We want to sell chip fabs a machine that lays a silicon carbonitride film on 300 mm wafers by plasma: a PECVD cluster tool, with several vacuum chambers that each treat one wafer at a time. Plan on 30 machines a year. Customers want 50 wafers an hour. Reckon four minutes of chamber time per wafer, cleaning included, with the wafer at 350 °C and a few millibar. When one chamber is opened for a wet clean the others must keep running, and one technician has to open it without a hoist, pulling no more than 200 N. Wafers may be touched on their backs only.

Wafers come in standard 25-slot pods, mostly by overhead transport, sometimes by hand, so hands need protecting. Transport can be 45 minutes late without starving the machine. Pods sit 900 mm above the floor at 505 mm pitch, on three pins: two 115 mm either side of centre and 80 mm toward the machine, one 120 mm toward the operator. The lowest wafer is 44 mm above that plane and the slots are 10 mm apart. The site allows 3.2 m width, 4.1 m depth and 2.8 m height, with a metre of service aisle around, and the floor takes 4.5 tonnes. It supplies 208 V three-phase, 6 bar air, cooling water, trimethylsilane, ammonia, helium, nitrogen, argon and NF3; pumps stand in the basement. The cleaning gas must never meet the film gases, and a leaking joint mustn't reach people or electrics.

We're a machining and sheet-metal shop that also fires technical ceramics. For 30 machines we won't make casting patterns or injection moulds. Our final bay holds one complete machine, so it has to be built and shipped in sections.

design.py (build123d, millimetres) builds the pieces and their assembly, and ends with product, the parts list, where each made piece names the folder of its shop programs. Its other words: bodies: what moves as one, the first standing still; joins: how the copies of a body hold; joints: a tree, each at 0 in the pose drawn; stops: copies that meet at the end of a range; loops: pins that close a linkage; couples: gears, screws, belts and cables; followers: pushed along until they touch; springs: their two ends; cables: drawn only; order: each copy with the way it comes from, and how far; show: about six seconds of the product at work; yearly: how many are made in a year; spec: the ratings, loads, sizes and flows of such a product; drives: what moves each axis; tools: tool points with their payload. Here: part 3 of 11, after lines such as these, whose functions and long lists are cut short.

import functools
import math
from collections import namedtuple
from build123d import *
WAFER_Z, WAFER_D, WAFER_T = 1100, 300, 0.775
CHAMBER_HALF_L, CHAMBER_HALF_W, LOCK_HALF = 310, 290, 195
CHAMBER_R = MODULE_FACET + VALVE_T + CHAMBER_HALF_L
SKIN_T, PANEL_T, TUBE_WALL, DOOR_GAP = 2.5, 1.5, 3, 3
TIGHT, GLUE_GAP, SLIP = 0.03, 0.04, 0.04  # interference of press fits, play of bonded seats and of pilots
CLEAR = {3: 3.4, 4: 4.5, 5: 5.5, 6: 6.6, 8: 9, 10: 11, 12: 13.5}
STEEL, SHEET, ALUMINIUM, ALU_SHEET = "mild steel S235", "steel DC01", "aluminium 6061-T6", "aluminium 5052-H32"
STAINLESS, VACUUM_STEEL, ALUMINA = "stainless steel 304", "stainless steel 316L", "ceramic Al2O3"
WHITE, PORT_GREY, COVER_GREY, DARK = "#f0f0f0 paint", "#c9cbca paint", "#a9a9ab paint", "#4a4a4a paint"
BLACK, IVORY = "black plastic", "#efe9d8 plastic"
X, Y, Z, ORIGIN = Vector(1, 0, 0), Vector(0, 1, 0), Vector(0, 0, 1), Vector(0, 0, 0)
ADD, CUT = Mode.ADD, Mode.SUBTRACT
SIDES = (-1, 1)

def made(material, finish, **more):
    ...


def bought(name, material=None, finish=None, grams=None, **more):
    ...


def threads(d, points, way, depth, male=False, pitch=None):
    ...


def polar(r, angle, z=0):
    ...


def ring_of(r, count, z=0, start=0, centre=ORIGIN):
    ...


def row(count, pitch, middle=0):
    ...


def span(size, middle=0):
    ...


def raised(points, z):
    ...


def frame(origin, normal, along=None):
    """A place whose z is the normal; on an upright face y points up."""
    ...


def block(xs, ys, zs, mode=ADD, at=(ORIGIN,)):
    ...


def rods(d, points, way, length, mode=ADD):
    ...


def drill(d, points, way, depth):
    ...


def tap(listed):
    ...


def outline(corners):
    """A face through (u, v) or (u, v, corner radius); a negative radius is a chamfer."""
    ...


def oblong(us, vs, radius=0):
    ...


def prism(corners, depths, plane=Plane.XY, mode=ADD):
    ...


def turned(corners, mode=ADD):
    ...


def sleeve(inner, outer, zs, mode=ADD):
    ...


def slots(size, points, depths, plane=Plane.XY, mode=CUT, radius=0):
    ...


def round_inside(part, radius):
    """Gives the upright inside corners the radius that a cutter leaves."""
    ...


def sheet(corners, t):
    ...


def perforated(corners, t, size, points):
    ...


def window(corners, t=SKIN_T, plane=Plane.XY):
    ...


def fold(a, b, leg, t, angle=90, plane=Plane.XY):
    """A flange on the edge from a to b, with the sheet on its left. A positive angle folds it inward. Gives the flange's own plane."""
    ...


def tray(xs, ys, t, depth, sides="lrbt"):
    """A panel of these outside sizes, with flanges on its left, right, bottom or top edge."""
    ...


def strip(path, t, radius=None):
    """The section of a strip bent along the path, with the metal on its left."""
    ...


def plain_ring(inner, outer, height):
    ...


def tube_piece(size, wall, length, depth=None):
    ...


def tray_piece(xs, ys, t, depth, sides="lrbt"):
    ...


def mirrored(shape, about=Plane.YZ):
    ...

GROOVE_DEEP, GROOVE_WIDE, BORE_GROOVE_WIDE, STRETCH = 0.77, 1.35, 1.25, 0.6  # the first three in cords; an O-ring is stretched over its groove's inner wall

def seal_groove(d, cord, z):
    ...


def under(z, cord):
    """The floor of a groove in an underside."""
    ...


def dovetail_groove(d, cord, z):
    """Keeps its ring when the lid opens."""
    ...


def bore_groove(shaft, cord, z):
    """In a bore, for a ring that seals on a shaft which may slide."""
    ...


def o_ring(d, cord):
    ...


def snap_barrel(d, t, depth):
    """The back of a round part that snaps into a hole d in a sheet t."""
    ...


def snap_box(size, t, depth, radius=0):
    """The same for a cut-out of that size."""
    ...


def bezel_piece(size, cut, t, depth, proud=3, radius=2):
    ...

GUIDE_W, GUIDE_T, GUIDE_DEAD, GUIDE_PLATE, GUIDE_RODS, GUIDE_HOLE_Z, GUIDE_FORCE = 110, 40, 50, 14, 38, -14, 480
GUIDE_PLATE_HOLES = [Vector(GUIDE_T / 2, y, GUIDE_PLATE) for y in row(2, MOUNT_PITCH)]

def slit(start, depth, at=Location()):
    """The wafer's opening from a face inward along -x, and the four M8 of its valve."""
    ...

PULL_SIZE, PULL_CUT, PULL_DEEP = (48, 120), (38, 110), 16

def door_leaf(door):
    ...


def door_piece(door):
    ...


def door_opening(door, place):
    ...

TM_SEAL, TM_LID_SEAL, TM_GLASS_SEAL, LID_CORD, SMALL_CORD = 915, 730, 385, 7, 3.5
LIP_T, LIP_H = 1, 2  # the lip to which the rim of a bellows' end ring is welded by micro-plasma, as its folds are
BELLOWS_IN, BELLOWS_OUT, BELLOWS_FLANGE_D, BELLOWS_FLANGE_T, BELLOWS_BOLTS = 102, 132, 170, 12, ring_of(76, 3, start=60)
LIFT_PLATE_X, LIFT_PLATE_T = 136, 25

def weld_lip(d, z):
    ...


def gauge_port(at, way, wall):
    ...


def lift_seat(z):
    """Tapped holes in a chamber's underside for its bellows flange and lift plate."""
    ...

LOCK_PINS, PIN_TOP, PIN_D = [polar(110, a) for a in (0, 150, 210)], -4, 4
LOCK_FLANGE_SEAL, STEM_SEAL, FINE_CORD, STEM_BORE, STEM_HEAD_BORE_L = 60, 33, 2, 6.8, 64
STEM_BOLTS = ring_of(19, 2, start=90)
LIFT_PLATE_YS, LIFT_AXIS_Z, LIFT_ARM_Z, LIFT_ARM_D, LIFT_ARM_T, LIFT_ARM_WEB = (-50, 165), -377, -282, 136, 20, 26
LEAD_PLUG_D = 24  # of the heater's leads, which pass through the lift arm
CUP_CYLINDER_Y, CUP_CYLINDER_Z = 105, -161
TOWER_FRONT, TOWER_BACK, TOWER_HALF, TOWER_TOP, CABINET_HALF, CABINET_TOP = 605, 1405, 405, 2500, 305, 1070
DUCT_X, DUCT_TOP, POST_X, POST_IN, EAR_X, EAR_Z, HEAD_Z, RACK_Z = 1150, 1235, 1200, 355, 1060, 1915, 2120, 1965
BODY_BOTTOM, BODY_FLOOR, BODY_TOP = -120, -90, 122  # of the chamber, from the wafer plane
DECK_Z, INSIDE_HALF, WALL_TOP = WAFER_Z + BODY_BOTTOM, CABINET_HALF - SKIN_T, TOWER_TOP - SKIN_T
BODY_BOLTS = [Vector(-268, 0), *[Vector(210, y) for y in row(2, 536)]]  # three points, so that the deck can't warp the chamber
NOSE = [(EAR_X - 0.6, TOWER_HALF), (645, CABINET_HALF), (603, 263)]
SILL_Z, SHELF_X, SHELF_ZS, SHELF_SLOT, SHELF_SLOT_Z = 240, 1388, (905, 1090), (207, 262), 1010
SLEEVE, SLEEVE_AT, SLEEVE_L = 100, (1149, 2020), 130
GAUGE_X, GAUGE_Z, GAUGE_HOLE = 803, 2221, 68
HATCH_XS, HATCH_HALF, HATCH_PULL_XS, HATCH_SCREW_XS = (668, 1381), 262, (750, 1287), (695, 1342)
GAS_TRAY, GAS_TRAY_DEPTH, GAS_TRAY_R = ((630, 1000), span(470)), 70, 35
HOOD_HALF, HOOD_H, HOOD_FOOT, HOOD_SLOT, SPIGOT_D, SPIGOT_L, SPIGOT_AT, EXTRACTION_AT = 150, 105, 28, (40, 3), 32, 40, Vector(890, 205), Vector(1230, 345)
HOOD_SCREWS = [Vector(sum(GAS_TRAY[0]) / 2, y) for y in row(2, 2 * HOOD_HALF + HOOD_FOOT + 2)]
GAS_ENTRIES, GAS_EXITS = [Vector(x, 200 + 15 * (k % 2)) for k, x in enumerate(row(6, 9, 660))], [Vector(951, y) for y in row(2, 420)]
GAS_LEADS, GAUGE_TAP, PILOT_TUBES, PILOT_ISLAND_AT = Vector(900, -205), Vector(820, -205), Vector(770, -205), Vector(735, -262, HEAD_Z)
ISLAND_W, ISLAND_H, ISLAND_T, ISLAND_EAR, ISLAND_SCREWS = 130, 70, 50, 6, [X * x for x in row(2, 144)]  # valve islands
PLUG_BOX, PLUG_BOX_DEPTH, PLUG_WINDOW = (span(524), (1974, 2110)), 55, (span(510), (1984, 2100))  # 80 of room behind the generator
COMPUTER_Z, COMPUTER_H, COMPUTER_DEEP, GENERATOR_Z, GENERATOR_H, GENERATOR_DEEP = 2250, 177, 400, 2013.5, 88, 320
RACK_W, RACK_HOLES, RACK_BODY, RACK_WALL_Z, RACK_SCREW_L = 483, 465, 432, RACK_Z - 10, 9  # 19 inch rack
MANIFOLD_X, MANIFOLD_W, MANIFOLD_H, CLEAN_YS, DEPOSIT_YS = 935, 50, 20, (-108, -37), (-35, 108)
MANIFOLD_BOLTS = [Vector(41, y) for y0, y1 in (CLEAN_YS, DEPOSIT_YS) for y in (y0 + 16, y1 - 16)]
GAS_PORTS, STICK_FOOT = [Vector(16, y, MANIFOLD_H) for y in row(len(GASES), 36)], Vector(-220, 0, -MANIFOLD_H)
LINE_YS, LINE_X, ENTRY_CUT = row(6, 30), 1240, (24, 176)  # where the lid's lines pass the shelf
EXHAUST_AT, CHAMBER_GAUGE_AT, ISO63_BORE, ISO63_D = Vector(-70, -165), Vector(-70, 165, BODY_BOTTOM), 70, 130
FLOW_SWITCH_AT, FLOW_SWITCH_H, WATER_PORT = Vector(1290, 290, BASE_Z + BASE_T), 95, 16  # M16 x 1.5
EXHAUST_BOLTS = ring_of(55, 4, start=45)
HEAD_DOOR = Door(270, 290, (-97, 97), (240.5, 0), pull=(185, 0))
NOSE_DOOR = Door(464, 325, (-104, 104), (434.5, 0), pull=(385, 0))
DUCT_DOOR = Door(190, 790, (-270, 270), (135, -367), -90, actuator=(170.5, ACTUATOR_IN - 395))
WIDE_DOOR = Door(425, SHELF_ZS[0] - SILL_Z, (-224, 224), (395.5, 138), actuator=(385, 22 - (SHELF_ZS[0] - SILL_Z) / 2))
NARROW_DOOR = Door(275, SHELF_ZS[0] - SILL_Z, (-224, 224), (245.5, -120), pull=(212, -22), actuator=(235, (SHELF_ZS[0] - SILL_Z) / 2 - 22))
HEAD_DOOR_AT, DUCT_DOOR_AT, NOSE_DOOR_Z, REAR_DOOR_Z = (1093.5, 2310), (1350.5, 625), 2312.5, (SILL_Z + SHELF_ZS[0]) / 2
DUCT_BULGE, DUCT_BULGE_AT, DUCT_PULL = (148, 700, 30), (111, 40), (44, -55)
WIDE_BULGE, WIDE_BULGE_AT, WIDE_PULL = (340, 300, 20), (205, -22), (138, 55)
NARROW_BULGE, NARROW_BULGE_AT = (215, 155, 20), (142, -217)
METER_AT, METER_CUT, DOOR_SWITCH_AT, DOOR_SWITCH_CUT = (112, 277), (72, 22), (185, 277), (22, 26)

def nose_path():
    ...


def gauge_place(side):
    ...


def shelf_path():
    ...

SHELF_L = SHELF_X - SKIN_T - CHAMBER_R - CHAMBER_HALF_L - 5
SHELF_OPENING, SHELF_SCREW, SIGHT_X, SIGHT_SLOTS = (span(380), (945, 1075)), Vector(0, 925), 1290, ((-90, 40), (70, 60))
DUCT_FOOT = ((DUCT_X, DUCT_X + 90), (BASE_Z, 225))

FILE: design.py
@made(SHEET, WHITE)
def make_duct_foot():  # covers the lines where they rise from the floor
    return tray_piece(*DUCT_FOOT, PANEL_T, DUCT_BULGE[2], "lrt")


@made(SHEET, WHITE)
def make_shelf_top():
    half = shelf_path()
    with BuildPart() as part:
        prism(strip(half + [(-y, z) for y, z in half[::-1]], PANEL_T), span(SHELF_L), Plane.YZ)
        for size, x, y in ((ENTRY_CUT, LINE_X, 0), *[((12, length), SIGHT_X, y) for y, length in SIGHT_SLOTS]):
            slots(size, [(x - SHELF_X + SKIN_T + SHELF_L / 2, y)], (SHELF_ZS[1] - PANEL_T, SHELF_ZS[1]))
    return part.part


@bought("snap-in grommet strip 184 x 32, six holes 16", "tpe", BLACK, 35)
def make_grommet_strip():  # the lid's lines slide in it as the lid opens
    with BuildPart() as part:
        slots([v + 8 for v in ENTRY_CUT], [(0, 0)], (0, 2), mode=ADD, radius=3)
        snap_box(ENTRY_CUT, PANEL_T, 9)
        drill(16, [(0, y, 2) for y in LINE_YS], -Z, 11)
    return part.part


@made(STEEL, WHITE)
def make_lifting_sleeve():
    return tube_piece(SLEEVE, TUBE_WALL, SLEEVE_L)


def rack_screws(z, height):
    return [Vector(y, level) for y in row(2, RACK_HOLES) for level in row(2, height - 12, z)]


@made(SHEET, WHITE)
def make_head_nose():
    with BuildPart() as part:
        prism(strip([(x - CHAMBER_R, y) for x, y in nose_path()], SKIN_T), (0, WALL_TOP - HEAD_Z))
        own = Pos(-CHAMBER_R, 0, -HEAD_Z)
        door_opening(NOSE_DOOR, own * frame((NOSE[2][0], 0, NOSE_DOOR_Z), -X) * Pos(X=(DOOR_GAP - NOSE_DOOR.w) / 2))
        with Locations(own * gauge_place(-1)):
            Cylinder(GAUGE_HOLE / 2, 4 * SKIN_T, mode=CUT)
    return part.part


@made(SHEET, WHITE)
def make_left_head_nose():
    return mirrored(make_head_nose(), Plane.XZ)


@made(SHEET, WHITE)
def make_head_floor():  # steps down under the racks
    t, half = SKIN_T, TOWER_HALF - SKIN_T
    edge, length = EAR_X - t - CHAMBER_R, TOWER_BACK - EAR_X - 3 * t
    with BuildPart() as part:
        sheet([(edge, half), *[(x - CHAMBER_R, y) for x, y in nose_path()[1:-1]], (edge, -half)], t)
        step = fold((edge, -half), (edge, half), HEAD_Z - RACK_Z - 4 * t, t)
        fold((0, 4 * t + RACK_Z - HEAD_Z), (2 * half, 4 * t + RACK_Z - HEAD_Z), length, t, -90, step)
        window(oblong((GAS_TRAY[0][0] + 10 - CHAMBER_R, GAS_TRAY[0][1] - 10 - CHAMBER_R), span(2 * HOOD_HALF - 20), 10))
        for d, points in ((5, HOOD_SCREWS), (4, [PILOT_ISLAND_AT + p for p in ISLAND_SCREWS]), (SPIGOT_D - 3, [SPIGOT_AT]), (7, GAS_ENTRIES), (9, GAS_EXITS), (20, [GAS_LEADS, PILOT_TUBES]), (4.5, [GAUGE_TAP])):
            drill(d, [p - X * CHAMBER_R for p in raised(points, 0)], -Z, t)  # the lines pass in sealing sleeves
        window(oblong(*PLUG_WINDOW, 8), plane=Plane(frame((EAR_X + t - CHAMBER_R, 0, -HEAD_Z), X)))
        slots((170, 36), [(1300 - CHAMBER_R, s * (TOWER_HALF + POST_IN) / 2) for s in SIDES], (RACK_Z - HEAD_Z, 0), radius=15)  # lines rise in the posts
        slots((4 * t, 4 * t), [(TOWER_BACK - t - CHAMBER_R, s * half) for s in SIDES], (RACK_Z - HEAD_Z - t, 0))  # clear of the sides' bends
    return part.part


GAS_BOX_L, GAS_WALL_H = GAS_TRAY[0][1] - GAS_TRAY[0][0], GAS_TRAY_DEPTH - 2 * SKIN_T


@made(SHEET, WHITE)
def make_gas_tray():
    panel, x, y = X * (MANIFOLD_X - sum(GAS_TRAY[0]) / 2), GAS_BOX_L / 2, GAS_TRAY[1][1]
    with BuildPart() as part:
        sheet([(-x, -y, GAS_TRAY_R), (x, -y), (x, y), (-x, y, GAS_TRAY_R)], SKIN_T)
        drill(CLEAR[6], [panel + p for p in MANIFOLD_BOLTS], -Z, SKIN_T)
        drill(CLEAR[5], [panel + p + STICK_FOOT for p in GAS_PORTS], -Z, SKIN_T)
    return part.part


@made(SHEET, WHITE)
def make_gas_tray_wall():
    x, y = GAS_BOX_L / 2, GAS_TRAY[1][1]
    with BuildPart() as part:
        prism(strip([(x, y), (-x, y), (-x, -y), (x, -y)], SKIN_T, GAS_TRAY_R - SKIN_T), (0, GAS_WALL_H))
    return part.part


@made(SHEET, WHITE)
def make_gas_tray_end():
    with BuildPart() as part:
        sheet(oblong(span(2 * (GAS_TRAY[1][1] - SKIN_T)), (0, GAS_WALL_H)), SKIN_T)
    return part.part


@made(SHEET, WHITE)
def make_gas_hood():
    t = PANEL_T
    x, y, wall = GAS_BOX_L / 2, HOOD_HALF - 2 * t, HOOD_H - 4 * t
    with BuildPart() as part:
        sheet(oblong(span(2 * x), span(2 * y)), t)
        for s in SIDES:
            side = fold((s * x, s * y), (-s * x, s * y), wall, t)
            fold((0, -wall), (2 * x, -wall), HOOD_FOOT - t, t, -90, side)
        drill(CLEAR[5], [(0, p.Y, -HOOD_H) for p in HOOD_SCREWS], Z, t)
    return part.part


@made(SHEET, WHITE)
def make_gas_hood_end():  # fills the inside of the channel
    t = PANEL_T
    with BuildPart() as part:
        sheet([(t - HOOD_HALF, t, t), (HOOD_HALF - t, t, t), (HOOD_HALF - t, HOOD_H), (t - HOOD_HALF, HOOD_H)], t)
        slots(HOOD_SLOT, [(y, HOOD_H / 2) for y in row(3, 80)], (-PANEL_T, 0))
    return part.part


# The racks' units slide in on rails, which carry them
RACK_RAIL_Y, RACK_RAIL_W, RUNNER_T, RUNNER_L, RACK_RAIL_L = 190, 30, 4, GENERATOR_DEEP - 10, COMPUTER_DEEP - SKIN_T


@made(SHEET, WHITE)
def make_computer_rail():
    return tray_piece(span(RACK_RAIL_L), (HEAD_Z, COMPUTER_Z - COMPUTER_H / 2 + 2), SKIN_T, RACK_RAIL_W, "bt")


@made(STEEL, WHITE)
def make_generator_runner():
    with BuildPart() as part:
        sheet(oblong(span(RUNNER_L), span(RACK_RAIL_W), 4), RUNNER_T)
    return part.part


@made(STEEL, WHITE)
def make_extraction_spigot():
    return plain_ring(SPIGOT_D - 3, SPIGOT_D, SPIGOT_L)


@made(SHEET, WHITE)
def make_plug_box():
    return tray_piece(*PLUG_BOX, PANEL_T, PLUG_BOX_DEPTH)


LOUVRE_PANEL, LOUVRE_Z = (700, 126), 2412


@made(SHEET, WHITE)
def make_head_roof():  # folds down into the wall that takes the racks
    t, end, back = SKIN_T, TOWER_BACK - CHAMBER_R, Plane(frame((TOWER_BACK - CHAMBER_R, 0, -TOWER_TOP), X))
    ear = [(end - 2 * t, POST_IN + t), (end, POST_IN + t), (end, TOWER_HALF, 5)]
    with BuildPart() as part:
        sheet([*ear, *[(x - CHAMBER_R, y) for x, y in nose_path()], *[(x, -y, *r) for x, y, *r in ear[::-1]]], t)
        fold((end - 2 * t, -POST_IN), (end - 2 * t, POST_IN), TOWER_TOP - RACK_WALL_Z - 2 * t, t)
        window(oblong((HATCH_SCREW_XS[0] + 15 - CHAMBER_R, HATCH_SCREW_XS[1] - 15 - CHAMBER_R), span(2 * HATCH_HALF - 40), 10))
        drill(5, [(x - CHAMBER_R, 0) for x in HATCH_SCREW_XS], -Z, t)
        for z, height in ((COMPUTER_Z, COMPUTER_H), (GENERATOR_Z, GENERATOR_H)):
            window(oblong(span(RACK_BODY + 8), span(height - 2, z), 1), plane=back)
            drill(5, [back.from_local_coords(p) for p in rack_screws(z, height)], -X, t)
        window(oblong(span(LOUVRE_PANEL[0] - 30), span(LOUVRE_PANEL[1] - 30, LOUVRE_Z), 4), plane=back)
    return part.part


@made(SHEET, WHITE)
def make_louvre_panel():
    with BuildPart() as part:
        perforated(oblong(*map(span, LOUVRE_PANEL), 2), PANEL_T, (75, 6), [(y, z) for y in row(5, 140) for z in row(6, 15)])
    return part.part


@made(SHEET, WHITE)
def make_roof_hatch():
    with BuildPart() as part:
        sheet(oblong([x - CHAMBER_R for x in HATCH_XS], span(2 * HATCH_HALF), 4), PANEL_T)
        slots(PULL_CUT, [(x - CHAMBER_R, 0) for x in HATCH_PULL_XS], (-PANEL_T, 0))
        drill(CLEAR[5], [(x - CHAMBER_R, 0) for x in HATCH_SCREW_XS], -Z, PANEL_T)
    return part.part


@made(SHEET, WHITE)
def make_head_door():
    return door_piece(HEAD_DOOR)


@made(SHEET, WHITE)
def make_nose_door():
    return door_piece(NOSE_DOOR)


def bulged_door(door, size, at):
    with BuildPart() as part:
        door_leaf(door)
        slots((size[0] - 20, size[1] - 20), [at], (-PANEL_T, 0), radius=5)
        if door is WIDE_DOOR:
            slots(METER_CUT, [METER_AT], (-PANEL_T, 0))
            slots(DOOR_SWITCH_CUT, [DOOR_SWITCH_AT], (-PANEL_T, 0))
    return part.part


@made(SHEET, WHITE)
def make_duct_door():
    return bulged_door(DUCT_DOOR, DUCT_BULGE, DUCT_BULGE_AT)


@made(SHEET, WHITE)
def make_wide_door():
    return bulged_door(WIDE_DOOR, WIDE_BULGE, WIDE_BULGE_AT)


@made(SHEET, WHITE)
def make_narrow_door():
    return bulged_door(NARROW_DOOR, NARROW_BULGE, NARROW_BULGE_AT)


@made(SHEET, WHITE)
def make_duct_bulge():
    with BuildPart() as part:
        tray(span(DUCT_BULGE[0]), span(DUCT_BULGE[1]), PANEL_T, DUCT_BULGE[2])
        slots(PULL_CUT, [DUCT_PULL], (-PANEL_T, 0))
    return part.part


@made(SHEET, WHITE)
def make_wide_bulge():
    with BuildPart() as part:
        tray(span(WIDE_BULGE[0]), span(WIDE_BULGE[1]), PANEL_T, WIDE_BULGE[2])
        slots(PULL_CUT, [WIDE_PULL], (-PANEL_T, 0))
        slots((7, 54), [(x, -104) for x in row(30, 10.5)], (-PANEL_T, 0))
    return part.part


@made(SHEET, WHITE)
def make_narrow_bulge():
    return tray_piece(span(NARROW_BULGE[0]), span(NARROW_BULGE[1]), PANEL_T, NARROW_BULGE[2])


@bought("heater over-temperature limit controller 24 V, snap-in 80 x 28", "abs", "dark grey plastic", 110)
def make_limit_controller():
    return bezel_piece((80, 28), METER_CUT, PANEL_T, 60)


@bought("lit service switch 24 V, snap-in 28 x 32", "abs", "#8794a6 plastic", 15)
def make_service_switch():
    return bezel_piece((28, 32), DOOR_SWITCH_CUT, PANEL_T, 25, 6)


@bought("extraction pressure gauge 0 to 500 Pa with switch contact, snap-in 80", "abs", BLACK, 180)
def make_extraction_gauge():
    with BuildPart() as part:
        turned([(0, 0), (40, 0), (40, 6, 2), (31, 6), (30, 3), (0, 3)])
        snap_barrel(GAUGE_HOLE, SKIN_T, 40)
    return part.part


def rack_threads(height):
    return threads(5, rack_screws(0, height), -Z, RACK_SCREW_L, True)


def rack_unit(height, depth):
    block(span(RACK_W), span(height), (0, 3))
    block(span(RACK_BODY), span(height - 4), (-depth, 0))
    for s in SIDES:
        prism(strip([(3, 18 - height / 2), (38, 18 - height / 2), (38, height / 2 - 18), (3, height / 2 - 18)], 8, 4), span(10, s * 212), Plane.ZY)
    rods(5, rack_screws(0, height), -Z, RACK_SCREW_L)  # captive thumb screws
    rods(10, raised(rack_screws(0, height), 3), Z, 6)


@bought("industrial computer 19 inch 4U, 230 V 300 W, with four captive screws M5", "steel", "#93a1b5 paint", 13000, threads=rack_threads(COMPUTER_H))
def make_module_computer():
    with BuildPart() as part:
        rack_unit(COMPUTER_H, COMPUTER_DEEP)
        block(span(396), span(COMPUTER_H - 12), (3, 14))
        slots((22, 110), [(y, 0) for y in row(5, 32, -105)], (10, 14))
        slots((176, 140), [(98, 0)], (12, 14), radius=4)
        rods(22, [(98, 50, 12)], Z, 10)
    return part.part


@bought("RF generator 13.56 MHz 3 kW, 19 inch 2U, 208 V, water cooled, with four captive screws M5", "steel", DARK, 18000, threads=rack_threads(GENERATOR_H))
def make_rf_generator():
    with BuildPart() as part:
        rack_unit(GENERATOR_H, GENERATOR_DEEP)
        slots((104, 74), [(-115, 0)], (3, 8), mode=ADD)
        slots((90, 60), [(-115, 0)], (5, 8))
        rods(12, [(-40, y, 3) for y in row(2, 34)], Z, 6)
        slots((50, 44), [(135, 0)], (3, 9), mode=ADD)
    return part.part


# ================================================================ Process module: chamber
CAVITY_D, LEDGE_D, LEDGE_Z, CHAMBER_SEAL, CORNER_CUT, CUP_HOLE = 456, 490, 45, 520, 55, 90
CUP_D, CUP_BORE, CUP_RIM, CUP_FLOOR_ZS, CUP_STEM, CUP_SPIGOT = 416, 402, -27, (-86, -74), (60, 84), 8
CUP_ARM_Z = BODY_BOTTOM + CUP_CYLINDER_Z + GUIDE_PLATE + LIFT_ARM_T
HEATER_ARM_Z = BODY_BOTTOM + LIFT_ARM_Z
HEATER_D, HEATER_ZS, HEATER_STEM, HEATER_FOOT_H, LIFT_PINS = 330, (-40, -20), (36, 50), 22, ring_of(110, 3)
ELECTRODE_Z, COIL_ROOF, COIL_D, COIL_GROOVE, COIL_RADII, COIL_GAP, ROD_D, COUPLE_D = -25, -28, 4, (4.2, 4.1), (5, 36, 68, 99, 121, 139, 155), 4, 4, 1.5  # the turns close up toward the cooler rim
COIL_FLOOR, THERMOCOUPLES = COIL_ROOF - COIL_GROOVE[1], [ORIGIN, X * 4]  # one for the controller, one for the limit controller
PIN_GUIDE, PIN_HEAD, PIN_NEST = PIN_D + 0.3, (6.5, 2.5), (7, 3)
PIN_DROP = PIN_TOP - PIN_HEAD[1] - HEATER_ZS[1] + PIN_NEST[1]
WAFER_POCKET = [(WAFER_D / 2 + 1.5, HEATER_ZS[1] + 1), (WAFER_D / 2 + 0.5, HEATER_ZS[1])]
LID_TOP, LID_STEP, LID_BORE, FACE_ZS, STACK_T = 152, 167, 398.4, (96, 106), 12
SHOWER_D, SHOWER_BORE, STACK_D, PLUG_Z, BLOCKER_Z, FEED = 369, 340, 410, 136, 118, (25, 50)
SHOWER_GAP, STACK_PLAY = 1.5, 0.5  # a side: at 250 C the showerhead outgrows an isolator of 80 C by 0.9; the clamp centres it
ISOLATOR_SEAL, SHOWER_SEAL, ISOLATOR_SKIRT, ISOLATOR_RIM = 407.5, 391.5, LID_BORE / 2 - 0.2, STACK_D / 2 + 4
ISOLATOR_SEAT = [(ISOLATOR_SKIRT, BODY_TOP), (ISOLATOR_SKIRT, LID_STEP), (ISOLATOR_RIM, LID_STEP)]
BLOCK_TOP, CLAMP_D, CLAMP_BOLTS, BLOCKER_D = LID_STEP + 2 * STACK_T + 20, 460, ring_of(221, 3, start=60), 330
SHIELD_XS, SHIELD_HALF, SHIELD_TOP, SHIELD_T, SHIELD_PLATE = (-300, 245), 272, 335, 2, 4
SHIELD_SCREW_Z = 160
# The welded shield holds +-1. Its back is the datum, and is screwed flat to the lid's boss; the other walls stand 1.5 off, on a finger strip that works from 0.5 to 2.8,
# and shoulder screws hold them through slots.
SHIELD_GAP, SHIELD_SHOULDER, SHIELD_SLOT, BACK_SLOT, FINGER_ZS, FINGER_PRESS = 1.5, 6.5, (10, 7), (9, CLEAR[5]), (LID_TOP + 1, LID_STEP - 1), 0.3
SHIELD_SCREWS = [(-X, SHIELD_T, [Vector(SHIELD_XS[0], y, SHIELD_SCREW_Z) for y in row(3, 192)]), (X, SHIELD_PLATE, [Vector(SHIELD_XS[1], y, SHIELD_SCREW_Z) for y in row(2, 240)]),
                 *[(Y * s, SHIELD_T, [Vector(x, s * SHIELD_HALF, SHIELD_SCREW_Z) for x in row(2, 300)]) for s in SIDES]]  # on all four sides, on bare lands: the shield is the RF's return
VENT_YS, VENT_Z, FAN_W, FAN_T = row(3, 133), 245, 120, 25
FAN_SCREWS = [Vector(SHIELD_XS[0], s * VENT_YS[-1] / 2, VENT_Z + s * 52) for s in SIDES]
COOLING_R, COOLING_W, COOLING_DEEP, COOLING_COVER, COOLING_PORT = 125, 12, 8, (36, 10), 10  # 6 l/min take the stack's 1.5 kW at a rise of 3.6 K; the face stays under 200 C, the seals under 100
COOLING_PORTS = ring_of(COOLING_R, 2, BLOCK_TOP, 90)
DEPOSIT_INLET, DEPOSIT_INLET_L = polar(44, 60, BLOCK_TOP), BLOCK_TOP - PLUG_Z  # the deposition gases enter the cone over the blocker, behind the remote source
COVER_XS, COVER_HALF, COVER_TOP, COVER_R, COVER_PULL, COVER_NOTCH = (-165, 200), 233, 706, 60, (20, 657), ((-115, 170), 490)
COVER_SCREWS = [Vector(COVER_XS[0] - 13, y) for y in row(2, 300)]
SOURCE_XS, SOURCE_HALF, SOURCE_H, SOURCE_BOLTS = (-120, 170), 190, 270, [Vector(0, y) for y in row(2, 300)]
WATER_VALVE_X, WATER_VALVE_ZS, SOURCE_SLOT_Y = 129, (447, 369), 80
MATCH_L, MATCH_HALF, MATCH_ZS, MATCH_BOLTS = 181, 100, (205, 535), [(y, 300) for y in row(2, 150)]
HINGE_FLOAT = 1.4  # the arms' bores are slots: the lid lands flat on its ring, which stands 1.6 proud, and the vacuum draws it down to the metal
PIVOT, LID_OPEN, KNUCKLE_R, HINGE_Y, KNUCKLE_W, CHEEK_T, PIVOT_D = Vector(345, 0, 75), 55, 28, 235, 46, 19, 20
HINGE_BOLTS, ARM_BOLT_XS, ARM_TOP = [(y, 4) for y in row(2, 44)], (268, 294), 192
LEVER_Y, LEVER_T, BAR_AT, BAR_D, BAR_END_D, BAR_PROUD = 180, 15, (430, 628), 24, 20, 8
STRUT_LOW, STRUT_HIGH, STRUT_Y, STRUT_EYE = Vector(290, 0, -60), Vector(26, 0, 195), 305, 29.4
STRUT_PIN_D, STRUT_PIN_L, STRUT_PIN_SUNK = 10, 40, 10  # the low pin's shoulder stands in the wall, so that its thread isn't bent
# Water at 80 C keeps the walls warm. All four of its joints lie in the underside, in front of the electrics plate; the mouths of its two bores are welded shut.
WALL_BORES, WALL_WATER_D, WALL_WATER_L, WATER_PLUG_L = [Vector(CHAMBER_HALF_L, y, -103) for y in row(2, 464)], 14, 490, 12
WALL_WATER_OUT, WALL_WATER_IN = ([Vector(x, p.Y, BODY_BOTTOM) for p in WALL_BORES] for x in row(2, 340))
WATER_PORT_DEEP, BODY_SLIT_DEEP = 18, 180
BODY_EYES, BODY_SWITCH_AT = [Vector(x, y, BODY_TOP) for x in row(2, 480) for y in row(2, 480)], Vector(-225, CHAMBER_HALF_W, BODY_TOP - 19)  # the switch lies far from the hinge
FOOT_D, FOOT_SEAL, LEAD_GLAND, LEAD_TUBE_D = 58, 50, 20, 18  # a five-bore alumina tube keeps the live rods apart from the gland to the plate, with 2 of ceramic toward the foot
FEED_SEAT, FEED_PLAY, FEED_FLOAT, FEED_SEAL_IN, FEED_CHAMFER = 22, 0.5, 3, 9, 1.5  # the feed tube slides in a ring at each end, so that the shield's height doesn't matter
STRAP_AT, STRAP_W, STRAP_T, TERMINAL_L, STRAP_FOOT = Vector(SHIELD_XS[1], 0, 260), 30, 0.8, 14, Vector(178, 0, BLOCK_TOP)
BRACKET_XS, BRACKET_TOP, BRACKET_YS, BRACKET_BOLT_XS, BRACKET_KNEE, BRACKET_RAKE = (-32, 40), 285, (274, 290, 320, 330), (-42, 50), 215, 18


def chamber_outline(xs, half, cut=CORNER_CUT):
    return [(xs[1], half), (xs[0] + cut, half), (xs[0], half - cut), (xs[0], cut - half), (xs[0] + cut, -half), (xs[1], -half)]


BODY_OUTLINE = chamber_outline(span(2 * CHAMBER_HALF_L), CHAMBER_HALF_W)


@made(ALUMINIUM, DARK)
def make_chamber_body():
    with BuildPart() as part:
        prism(BODY_OUTLINE, (BODY_BOTTOM, BODY_TOP))
        turned([(0, BODY_BOTTOM), (CUP_HOLE / 2, BODY_BOTTOM), (CUP_HOLE / 2, BODY_FLOOR), (CAVITY_D / 2, BODY_FLOOR, 5), (CAVITY_D / 2, LEDGE_Z), (LEDGE_D / 2, LEDGE_Z), (LEDGE_D / 2, BODY_TOP), (0, BODY_TOP)], CUT)
        slit(CHAMBER_HALF_L, BODY_SLIT_DEEP, Rot(Z=180))
        dovetail_groove(CHAMBER_SEAL, LID_CORD, BODY_TOP)
        lift_seat(BODY_BOTTOM)
        gauge_port(CHAMBER_GAUGE_AT, Z, BODY_FLOOR - BODY_BOTTOM)
        drill(10, raised(BODY_BOLTS, BODY_BOTTOM), Z, 26)
        drill(ISO63_BORE, [EXHAUST_AT + Z * BODY_BOTTOM], Z, BODY_FLOOR - BODY_BOTTOM)
        drill(8, [EXHAUST_AT + p + Z * BODY_BOTTOM for p in EXHAUST_BOLTS], Z, 22)
        drill(10, [(CHAMBER_HALF_L, s * HINGE_Y + y, z) for s in SIDES for y, z in HINGE_BOLTS], -X, 26)
        for s in SIDES:
            drill(8, [STRUT_LOW + Y * s * CHAMBER_HALF_W], Y * -s, STRUT_PIN_SUNK + 18)
            drill(STRUT_PIN_D, [STRUT_LOW + Y * s * CHAMBER_HALF_W], Y * -s, STRUT_PIN_SUNK)
        drill(WALL_WATER_D, WALL_BORES, -X, WALL_WATER_L)
        drill(WATER_PORT, WALL_WATER_IN + WALL_WATER_OUT, Z, WATER_PORT_DEEP)
        drill(10, BODY_EYES, -Z, 25)
        drill(8, [BODY_SWITCH_AT], -Y, 18)
    return part.part


@made(ALUMINIUM, DARK)
def make_water_plug():
    r = WALL_WATER_D / 2 - 0.05
    with BuildPart() as part:
        turned([(0, -WATER_PLUG_L), (r, -WATER_PLUG_L, -0.5), (r, 0), (0, 0)])
    return part.part


@bought("ORING 513x7", "rubber FKM", "black rubber")
def make_chamber_seal():
    return o_ring(CHAMBER_SEAL, LID_CORD)


@made(ALUMINIUM, "aluminium")
def make_inner_chamber():
    (low, top), (bore, stem) = CUP_FLOOR_ZS, CUP_STEM
    with BuildPart() as part:
        turned([(bore / 2, CUP_ARM_Z - CUP_SPIGOT), (stem / 2, CUP_ARM_Z - CUP_SPIGOT), (stem / 2, low), (CUP_D / 2, low, 6), (CUP_D / 2, CUP_RIM), (CUP_BORE / 2, CUP_RIM), (CUP_BORE / 2, top, 3), (bore / 2, top)])
        block((stem / 2 - 4, stem), span(stem), (CUP_ARM_Z - CUP_SPIGOT, CUP_ARM_Z), CUT)  # the flat keeps it from turning
    return part.part


PIN_PROFILE = [(PIN_D / 2, CUP_FLOOR_ZS[1] + 1), (PIN_D / 2, PIN_TOP - PIN_HEAD[1]), (PIN_HEAD[0] / 2, PIN_TOP - PIN_HEAD[1])]


@made(ALUMINA, IVORY)
def make_lift_pin():  # never leaves its hole: it stands on the inner chamber's floor until the rising heater takes it up by its head
    low = CUP_FLOOR_ZS[1]
    with BuildPart() as part:
        turned([(0, low), (PIN_D / 2 - 1, low), *PIN_PROFILE, (PIN_HEAD[0] / 2, PIN_TOP, 1), (0, PIN_TOP)])
    return part.part

def coil_path():
    """From one rod to and fro over a half of the plate, round the rim, and back over the other half to the second rod."""
    half, ends = [], []
    for k, (inner, outer) in enumerate(zip(COIL_RADII, COIL_RADII[1:])):
        middle, turn, way = (inner + outer) / 2, (outer - inner) / 2, (-1) ** k
        angle = 90 - way * math.degrees(math.acos((turn + COIL_GAP) / middle))
        half += [(ends[-1], Y * inner, polar(inner, angle))] if ends else []
        half.append((polar(inner, angle), polar(middle, angle) + polar(turn, angle - way * 90), polar(outer, angle)))
        ends.append(polar(outer, angle))
    flipped = lambda p: Vector(p.X, -p.Y)
    arcs = [*half, (ends[-1], X * -way * COIL_RADII[-1], flipped(ends[-1])), *[[flipped(p) for p in arc[::-1]] for arc in half[::-1]]]
    return Wire([Edge.make_three_point_arc(*arc) for arc in arcs])


def along_coil(section, z, mode=ADD):
    path = Pos(Z=z) * coil_path()
    sweep(frame(path @ 0, path % 0) * section, path, mode=mode)


POWER_RODS, RF_ROD = [coil_path() @ end for end in (0, 1)], X * -COIL_RADII[0]


# Three plates of aluminium nitride are sintered into one body in a hot press, with a paste of the same ceramic that also packs the coil's groove. There is no glass in it.
@made("ceramic AlN", "#b9b4a6 plastic")
def make_wafer_heater():
    low, top, (bore, stem), end = HEATER_ZS[0], COIL_ROOF, HEATER_STEM, HEATER_ARM_Z + HEATER_FOOT_H
    with BuildPart() as part:
        turned([(bore / 2, end), (stem / 2, end), (stem / 2, low, 3), (HEATER_D / 2, low, 2), (HEATER_D / 2, top), (0, top), (0, low), (bore / 2, low, 3)])
        along_coil(outline(oblong(span(COIL_GROOVE[0]), (0, COIL_GROOVE[1]))), COIL_FLOOR, CUT)
        drill(ROD_D + 1, raised([*POWER_RODS, RF_ROD], low), Z, top - low)
        drill(COUPLE_D + 0.1, raised(THERMOCOUPLES, low), Z, top - low)
        drill(PIN_GUIDE, raised(LIFT_PINS, low), Z, top - low)
    return part.part


@bought("heater coil 4 x 4000, molybdenum wire 0.5, 14.4 ohm hot, with gold-plated caps, 208 V 3 kW", "molybdenum", "grey steel", 40)
def make_heater_coil():  # 18 m of wire, buried in the ceramic, which grows as it does; its turns are drawn as one rod
    with BuildPart() as part:
        along_coil(Face(Wire.make_circle(COIL_D / 2)), COIL_FLOOR + COIL_D / 2)
        rods(COIL_D + 0.6, raised(POWER_RODS, COIL_FLOOR - 1), Z, COIL_GROOVE[1] + 1)  # caps: the rods press them against the insulator
    return part.part


@made("ceramic AlN", "#b9b4a6 plastic")
def make_heater_insulator():  # 3 mm of ceramic between the live coil and the earthed electrode
    with BuildPart() as part:
        rods(HEATER_D, [Z * COIL_ROOF], Z, ELECTRODE_Z - COIL_ROOF)
        drill(ROD_D + 1, raised([RF_ROD], COIL_ROOF), Z, ELECTRODE_Z - COIL_ROOF)
        drill(PIN_GUIDE, raised(LIFT_PINS, COIL_ROOF), Z, ELECTRODE_Z - COIL_ROOF)
    return part.part


@made("ceramic AlN", "#b9b4a6 plastic")
def make_heater_top():  # tungsten on its underside, kept 8 from rim and holes, is the buried RF electrode
    low, top = ELECTRODE_Z, HEATER_ZS[1]
    with BuildPart() as part:
        turned([(0, low), (HEATER_D / 2, low), (HEATER_D / 2, top + 1), *WAFER_POCKET, (0, top)])
        drill(PIN_GUIDE, raised(LIFT_PINS, low), Z, top - low)
        drill(PIN_NEST[0], raised(LIFT_PINS, top), -Z, PIN_NEST[1])
    return part.part


@made("nickel alloy Kovar", "steel")
def make_heater_foot():  # its bore is tapped M20 x 1.5 for the leads' gland
    with BuildPart() as part:
        turned([(LEAD_GLAND / 2, 0), (FOOT_D / 2, 0, -0.5), (FOOT_D / 2, HEATER_FOOT_H + 10, -0.5), (HEATER_STEM[1] / 2 + 0.05, HEATER_FOOT_H + 10, -0.5), (HEATER_STEM[1] / 2 + 0.05, HEATER_FOOT_H), (LEAD_GLAND / 2, HEATER_FOOT_H)])
        seal_groove(FOOT_SEAL, FINE_CORD, under(0, FINE_CORD))
        drill(6, STEM_BOLTS, Z, 14)
    return part.part


@bought("ORING 48x2", "rubber FKM", "black rubber")
def make_foot_seal():
    return o_ring(FOOT_SEAL, FINE_CORD)


LEAD_PLUG_L = LIFT_ARM_T + 14


@bought("heater lead set 208 V 15 A: two gold-tipped nickel rods sprung with 40 N, RF earth rod and two thermocouples K in a five-bore alumina tube 18, ceramic gland with a loose nut M20 x 1.5", "nickel and alumina", "bright steel", 520,
        threads=threads(LEAD_GLAND, [ORIGIN], Z, 14, True, 1.5))
def make_heater_leads():
    with BuildPart() as part:
        turned([(0, -LEAD_PLUG_L), (LEAD_PLUG_D / 2, -LEAD_PLUG_L, 2), (LEAD_PLUG_D / 2, 0), (LEAD_GLAND / 2, 0), (LEAD_GLAND / 2, 14), (0, 14)])
        rods(LEAD_TUBE_D, [ORIGIN], Z, HEATER_ZS[0] - 2 - HEATER_ARM_Z)
        rods(ROD_D, POWER_RODS, Z, COIL_FLOOR - 1 - HEATER_ARM_Z)
        rods(ROD_D, [RF_ROD], Z, ELECTRODE_Z - HEATER_ARM_Z)
        rods(COUPLE_D, THERMOCOUPLES, Z, COIL_ROOF - HEATER_ARM_Z)
    return part.part


CUP_BELLOWS_L, HEATER_BELLOWS_L = BODY_BOTTOM - BELLOWS_FLANGE_T - LIP_H - CUP_ARM_Z, CUP_ARM_Z - LIFT_ARM_T - LIP_H - HEATER_ARM_Z
CUP_ARM_BOLTS = [Vector(LIFT_PLATE_X - p.X, CUP_CYLINDER_Y + p.Y) for p in GUIDE_PLATE_HOLES]


@made(VACUUM_STEEL, "stainless steel")
def make_cup_bellows():
    return plain_ring(BELLOWS_IN, BELLOWS_OUT, CUP_BELLOWS_L)


@made(VACUUM_STEEL, "stainless steel")
def make_heater_bellows():
    return plain_ring(BELLOWS_IN, BELLOWS_OUT, HEATER_BELLOWS_L)


@made(VACUUM_STEEL, "stainless steel")
def make_cup_arm():
    x, seat = LIFT_PLATE_X - 2, CUP_STEM[1] / 2 + 0.1
    with BuildPart() as part:
        rods(LIFT_ARM_D, [ORIGIN], -Z, LIFT_ARM_T)
        prism([(40, -10), (x, CUP_CYLINDER_Y - 40, 8), (x, CUP_CYLINDER_Y + 35, 8), (x - 40, CUP_CYLINDER_Y + 35, 8), (-10, 45)], (-LIFT_ARM_T, 0))
        round_inside(part, 11)
        weld_lip(BELLOWS_OUT, -LIFT_ARM_T)
        drill(2 * seat, [ORIGIN], -Z, CUP_SPIGOT)
        block((seat - 4, seat + 2), span(44), (-CUP_SPIGOT, 0))
        drill(CUP_STEM[0], [ORIGIN], -Z, LIFT_ARM_T)
        drill(CLEAR[6], CUP_ARM_BOLTS, -Z, LIFT_ARM_T)
    return part.part


@made(ALUMINA, IVORY)
def make_pumping_ring():
    with BuildPart() as part:
        turned([(CUP_BORE / 2, LEDGE_Z), (LEDGE_D / 2 - 0.2, LEDGE_Z), (LEDGE_D / 2 - 0.2, LEDGE_Z + 8), (CUP_BORE / 2 + 9, LEDGE_Z + 8), (CUP_BORE / 2 + 9, BODY_TOP - 0.2), (CUP_BORE / 2, BODY_TOP - 0.2)])
        with Locations(*[frame(polar(CUP_BORE / 2 + 4, a, 80), polar(1, a)) for a in range(0, 360, 15)]):
            Cylinder(4, 16, mode=CUT)
        drill(14, ring_of(219, 12, LEDGE_Z, 7.5), Z, 8)
    return part.part


THROTTLE, THROTTLE_T, FORELINE_L, ISO63_T = "sealing throttle valve ISO-F63, FKM face seals, stepper 24 V, with pressure controller", 40, 790, 12


@bought(THROTTLE, "aluminium", "aluminium", 2600)
def make_throttle_body():
    with BuildPart() as part:
        sleeve(ISO63_BORE, ISO63_D, span(THROTTLE_T))
        block((-ISO63_D / 2 - 5, 10 - ISO63_D / 2), span(40), span(THROTTLE_T - 4))
        block((-ISO63_D / 2 - 85, -ISO63_D / 2 - 2), span(56), (-THROTTLE_T / 2 - 22, THROTTLE_T / 2 - 2))
        drill(8.1, [X * (ISO63_BORE / 2 + 10)], -X, 130)
        drill(CLEAR[8], raised(EXHAUST_BOLTS, -THROTTLE_T / 2), Z, THROTTLE_T)
    return part.part


@bought(THROTTLE, "stainless steel", "stainless steel", 170)
def make_throttle_plate():
    with BuildPart() as part:
        rods(ISO63_BORE - 0.4, [Z * -2], Z, 4)
        rods(8, [X * (ISO63_BORE / 2 + 9)], -X, 128)
    return part.part


@bought("vacuum nipple ISO-F63 to ISO-K63, 790 long, 316L", "stainless steel", "stainless steel", 5200)
def make_foreline():
    with BuildPart() as part:
        turned([(ISO63_BORE / 2, 0), (ISO63_D / 2, 0), (ISO63_D / 2, -ISO63_T), (38, -ISO63_T), (38, ISO63_T - FORELINE_L), (47.5, ISO63_T - FORELINE_L), (47.5, -FORELINE_L), (ISO63_BORE / 2, -FORELINE_L)])
        sleeve(80, 90, (ISO63_T - FORELINE_L - 2, ISO63_T - FORELINE_L), CUT)
        drill(CLEAR[8], EXHAUST_BOLTS, -Z, ISO63_T)
    return part.part


# Lid and gas stack
LID_BOSS = chamber_outline((SHIELD_XS[0] + SHIELD_T + SHIELD_GAP, SHIELD_XS[1] - SHIELD_PLATE), SHIELD_HALF - SHIELD_T - SHIELD_GAP)


@made(ALUMINIUM, "aluminium")
def make_chamber_lid():
    with BuildPart() as part:
        prism(BODY_OUTLINE, (BODY_TOP, LID_TOP))
        prism(LID_BOSS, (LID_TOP, LID_STEP))
        drill(LID_BORE, [Z * BODY_TOP], Z, LID_STEP - BODY_TOP)
        seal_groove(ISOLATOR_SEAL, SMALL_CORD, LID_STEP)
        drill(6, raised(CLAMP_BOLTS, LID_STEP), -Z, 18)
        for out, t, points in SHIELD_SCREWS:
            drill(5, [p - out * (t + SHIELD_GAP * (out != X)) for p in points], -out, 14)
        drill(10, [(x, s * HINGE_Y, LID_TOP) for x in ARM_BOLT_XS for s in SIDES], -Z, 26)
        drill(6, [(x, s * sum(BRACKET_YS[:2]) / 2, LID_TOP) for x in BRACKET_BOLT_XS for s in SIDES], -Z, 18)
    return part.part


@made(ALUMINA, IVORY)
def make_lid_isolator():
    bore = SHOWER_D / 2 + SHOWER_GAP
    with BuildPart() as part:
        turned([(bore, FACE_ZS[0]), (ISOLATOR_SKIRT - 6, FACE_ZS[0], 2), *ISOLATOR_SEAT, (ISOLATOR_RIM, LID_STEP + STACK_T), (bore, LID_STEP + STACK_T)])
    return part.part


@bought("ORING 404x3.5", "rubber FKM", "black rubber")
def make_isolator_seal():
    return o_ring(ISOLATOR_SEAL, SMALL_CORD)


@bought("ORING 388x3.5", "rubber FKM", "black rubber")
def make_showerhead_seal():
    return o_ring(SHOWER_SEAL, SMALL_CORD)


# 2,791 holes lie 5 apart, closer than the wafer's 7.2 under the face, so that their jets merge. A short orifice meters the gas; a wider outlet slows it.
SHOWER_HOLE, SHOWER_OUTLET, SHOWER_OUTLET_L, SHOWER_RINGS, SHOWER_PITCH, SHOWER_DRAWN = 1, 2.5, 7, 30, 5, 6
STACK_PIN_AT, STACK_PIN_D, STACK_PIN_L, STACK_PIN_DEEP = polar(186, 45, LID_STEP + 2 * STACK_T), 4, 12, 7  # clocks the showerhead to the gas block


def shower_holes(rings, pitch, z):
    return [p for k in rings for p in ring_of(k * pitch, 6 * k or 1, z)]


@made(ALUMINIUM, "aluminium")
def make_showerhead():
    seat = LID_STEP + STACK_T
    with BuildPart() as part:
        turned([(0, FACE_ZS[0]), (SHOWER_D / 2, FACE_ZS[0], 2), (SHOWER_D / 2, seat), (STACK_D / 2, seat), (STACK_D / 2, seat + STACK_T), (SHOWER_BORE / 2, seat + STACK_T), (SHOWER_BORE / 2, BLOCKER_Z),
                (BLOCKER_D / 2 - 5, BLOCKER_Z), (BLOCKER_D / 2 - 5, FACE_ZS[1]), (0, FACE_ZS[1])])
        for z in (under(seat, SMALL_CORD), seat + STACK_T):
            seal_groove(SHOWER_SEAL, SMALL_CORD, z)
        places = shower_holes(range(SHOWER_DRAWN, SHOWER_RINGS + 1, SHOWER_DRAWN), SHOWER_PITCH, FACE_ZS[0])  # all rings are drilled, every sixth is drawn
        drill(SHOWER_OUTLET, places, Z, SHOWER_OUTLET_L)
        drill(SHOWER_HOLE, places, Z, FACE_ZS[1] - FACE_ZS[0])
        drill(STACK_PIN_D, [STACK_PIN_AT], -Z, STACK_PIN_DEEP)
    return part.part


@bought("slotted spring pin ISO 8752 4 x 12, stainless", "stainless steel", "stainless steel", 0.7)
def make_stack_pin():  # hollow, so that it vents its blind hole
    return plain_ring(STACK_PIN_D - 1.6, STACK_PIN_D + TIGHT, STACK_PIN_L)


@made(ALUMINIUM, "aluminium")
def make_blocker_plate():
    with BuildPart() as part:
        turned([(0, BLOCKER_Z), (SHOWER_BORE / 2 - 0.1, BLOCKER_Z), (SHOWER_BORE / 2 - 0.1, PLUG_Z), (150, PLUG_Z), (150, BLOCKER_Z + 5), (0, BLOCKER_Z + 5)])
        drill(2, shower_holes(range(1, 5), 33, BLOCKER_Z), Z, 5)
    return part.part


@made(ALUMINIUM, "aluminium")
def make_gas_block():
    seat, r, (cover_w, cover_t) = LID_STEP + 2 * STACK_T, (FEED[1] + FEED_PLAY) / 2, COOLING_COVER
    with BuildPart() as part:
        turned([(60, PLUG_Z), (SHOWER_BORE / 2 - 0.2, PLUG_Z), (SHOWER_BORE / 2 - 0.2, seat), (STACK_D / 2, seat), (STACK_D / 2, BLOCK_TOP), (r, BLOCK_TOP), (r, BLOCK_TOP - FEED_SEAT), (FEED[0] / 2, BLOCK_TOP - FEED_SEAT), (FEED[0] / 2, PLUG_Z + 30)])
        bore_groove(FEED[1], SMALL_CORD, BLOCK_TOP - FEED_SEAL_IN)
        sleeve(2 * COOLING_R - cover_w, 2 * COOLING_R + cover_w, (BLOCK_TOP - cover_t, BLOCK_TOP), CUT)
        sleeve(2 * COOLING_R - COOLING_W, 2 * COOLING_R + COOLING_W, (BLOCK_TOP - cover_t - COOLING_DEEP, BLOCK_TOP), CUT)
        drill(6, [STRAP_FOOT], -Z, 16)
        gauge_port(DEPOSIT_INLET, -Z, DEPOSIT_INLET_L)
        drill(CLEAR[STACK_PIN_D], [STACK_PIN_AT], Z, STACK_PIN_DEEP)
    return part.part


@made(ALUMINIUM, "aluminium")
def make_channel_cover():  # welded in over the gas block's water channel; its ports M10 x 1 take insulating hoses
    w, t = COOLING_COVER
    with BuildPart() as part:
        sleeve(2 * COOLING_R - w + 0.2, 2 * COOLING_R + w - 0.2, (BLOCK_TOP - t, BLOCK_TOP))
        drill(COOLING_PORT, COOLING_PORTS, -Z, t)
    return part.part


@bought("ORING 49x3.5", "rubber FFKM", "black rubber")
def make_feed_seal():
    return o_ring(FEED[1] + GROOVE_DEEP * SMALL_CORD, SMALL_CORD)


@made("copper", "silver", flexible=True)
def make_rf_strap():  # screwed flat to the gas block and to the match's terminal; its crank takes up their growth
    x, z, foot, knee = STRAP_AT.X - TERMINAL_L, STRAP_AT.Z, STRAP_FOOT, STRAP_AT.Z - 24
    with BuildPart() as part:
        prism(strip([(foot.X - 14, foot.Z), (foot.X + 9, foot.Z), (foot.X + 9, knee), (x, knee), (x, z + 12)], STRAP_T, 1.5), span(STRAP_W), Plane.XZ)
        drill(CLEAR[6], [(x, 0, z)], -X, STRAP_T)
        drill(CLEAR[6], [foot], Z, STRAP_T)
    return part.part


@made("PEEK", "#c4b08c plastic")
def make_stack_clamp():
    with BuildPart() as part:
        turned([(STACK_D / 2 + 4.5, LID_STEP + 0.5), (CLAMP_D / 2, LID_STEP + 0.5), (CLAMP_D / 2, BLOCK_TOP + STACK_T), (190, BLOCK_TOP + STACK_T), (190, BLOCK_TOP),
                (STACK_D / 2 + STACK_PLAY, BLOCK_TOP), (STACK_D / 2 + STACK_PLAY, LID_STEP + STACK_T + 1), (STACK_D / 2 + 4.5, LID_STEP + STACK_T + 1)])
        drill(CLEAR[6], raised(CLAMP_BOLTS, LID_STEP), Z, 60)
    return part.part


@bought("hex flange bolt DIN 6921 M6 x 70, stainless", "stainless steel", "stainless steel", 19, threads=threads(6, [Z * -46], -Z, 24, True))
def make_clamp_bolt():  # its flange spreads the load on the plastic
    with BuildPart() as part:
        turned([(0, -70), (3, -70, -0.6), (3, 0), (7.1, 0), (7.1, 1.1), (5, 2), (0, 2)])
        prism(ring_of(5.75, 6), (0, 6.6))
    return part.part


FEED_L = SHIELD_TOP - BLOCK_TOP + 2 * FEED_SEAT - FEED_FLOAT


@made(ALUMINA, IVORY)
def make_feed_tube():
    with BuildPart() as part:
        turned([(FEED[0] / 2, 0), (FEED[1] / 2, 0, -FEED_CHAMFER), (FEED[1] / 2, FEED_L, -FEED_CHAMFER), (FEED[0] / 2, FEED_L)])
    return part.part


def round_vent(centres, d, plane, t):
    """Rings of slots, as over a fan."""
    spots = [Pos(c) * Rot(Z=a) * Pos(X=d / 2 - 20) for c in centres for a in range(0, 360, 20)]
    extrude([plane * spot * outline(oblong(span(36), span(3))) for spot in spots], t, dir=-plane.z_dir, mode=CUT)


def screw_slots(size, points, out, t):
    """Level slots through an upright wall."""
    with BuildSketch(*[Plane(frame(p, out)) for p in points], mode=Mode.PRIVATE) as outline:
        SlotOverall(*size)
    extrude(outline.sketch, t, dir=-out, mode=CUT)


@bought("RF finger strip 13 wide with sloped fingers, silver-plated beryllium copper, adhesive back, 1500 long", "beryllium copper", "silver", 45, flexible=True)
def make_finger_strip():  # its fingers are drawn as one band, a little into the wall that they press
    t = SHIELD_GAP + FINGER_PRESS
    with BuildPart() as part:
        prism(strip([(x - 10 * (x > 0), y) for x, y in LID_BOSS[::-1]], t, 0.2), FINGER_ZS)
        for out, _, points in SHIELD_SCREWS:
            if out != X:
                drill(SHIELD_SHOULDER + 1, points, -out, SHIELD_T + SHIELD_GAP)
    return part.part


@bought("shoulder screw M5 x 10, shoulder 6.5 x 3.5, flat head 13, stainless", "stainless steel", "stainless steel", 5, threads=threads(5, [Z * -(SHIELD_T + SHIELD_GAP)], -Z, 10, True))
def make_shield_screw():
    seat = -SHIELD_T - SHIELD_GAP
    with BuildPart() as part:
        turned([(0, seat - 10), (2.5, seat - 10, -0.5), (2.5, seat), (SHIELD_SHOULDER / 2, seat), (SHIELD_SHOULDER / 2, 0), (6.5, 0), (6.5, 3, -0.5), (0, 3)])
        prism(ring_of(1.8, 6), (0.5, 3), mode=CUT)
    return part.part


@made(ALU_SHEET, DARK)
def make_shield_wall():
    back, top = SHIELD_XS[1] - SHIELD_PLATE, SHIELD_TOP - SHIELD_PLATE
    with BuildPart() as part:
        prism(strip(chamber_outline((SHIELD_XS[0], back), SHIELD_HALF), SHIELD_T), (LID_TOP, top))
        prism([(back, top), (back - 6, top), (back, top - 6)], span(2 * SHIELD_HALF), Plane.XZ, CUT)  # clears the top's bend
        for out, t, points in SHIELD_SCREWS:
            if out != X:
                screw_slots(SHIELD_SLOT, points, out, t)
        drill(CLEAR[4], FAN_SCREWS, X, SHIELD_T)
        round_vent([(y, VENT_Z) for y in VENT_YS], 110, Plane(frame(X * SHIELD_XS[0], -X)), SHIELD_T)
    return part.part


@made(ALU_SHEET, DARK)
def make_shield_top():  # folds down into the shield's back
    t, back = SHIELD_PLATE, Plane(frame((SHIELD_XS[1], 0, -SHIELD_TOP), X))
    edge = SHIELD_XS[1] - 2 * t
    with BuildPart() as part:
        sheet([(x, y, 4 * (x < edge)) for x, y in chamber_outline((SHIELD_XS[0], edge), SHIELD_HALF)], t)
        fold((edge, -SHIELD_HALF), (edge, SHIELD_HALF), SHIELD_TOP - LID_TOP - 2 * t, t)
        drill(FEED[1] + 10, [ORIGIN], -Z, t)
        drill(12, [X * STRAP_FOOT.X], -Z, t)  # the strap's screw goes in here, under the cover
        screw_slots(BACK_SLOT, [p - Z * SHIELD_TOP for p in SHIELD_SCREWS[1][2]], X, t)
        drill(CLEAR[8], SOURCE_BOLTS, -Z, t)
        drill(5, COVER_SCREWS, -Z, t)
        slots((20, 130), [(SOURCE_XS[1] + 14, SOURCE_SLOT_Y)], (-t, 0), radius=8)  # the source's lines
        for d, points in ((CLEAR[8], MATCH_BOLTS), (60, [(0, STRAP_AT.Z)]), (16, [(y, LID_STEP + 15) for y in LINE_YS[1:]])):
            drill(d, [back.from_local_coords(p) for p in points], -X, t)
    return part.part


FAN_THREADS = threads(4, [p + X * SHIELD_T for p in FAN_SCREWS], X, 12)


@bought("fan tray with three fans 120 x 25, 24 V 9 W", "pbt", BLACK, 620, threads=FAN_THREADS)
def make_shield_fans():  # rotors and frame as one
    x = SHIELD_XS[0] + SHIELD_T
    hubs = [Vector(x, y, VENT_Z) for y in VENT_YS]
    with BuildPart() as part:
        block((x, x + FAN_T), span(2 * VENT_YS[-1] + FAN_W), span(FAN_W + 4, VENT_Z))
        drill(FAN_W - 4, hubs, X, FAN_T)
        rods(42, [p + X * 3 for p in hubs], X, FAN_T - 3)
        block((15, FAN_W / 2 - 1), span(16), (8, 11), at=[frame(p, X) * Rot(Z=a) for p in hubs for a in range(0, 360, 72)])
        tap(FAN_THREADS)
    return part.part


WATER_PORTS = [Vector(WATER_VALVE_X, -SOURCE_HALF, z - SHIELD_TOP) for z in WATER_VALVE_ZS]
SOURCE_THREADS = threads(8, SOURCE_BOLTS, Z, 16) + threads(16, WATER_PORTS, Y, 14, pitch=1.5)
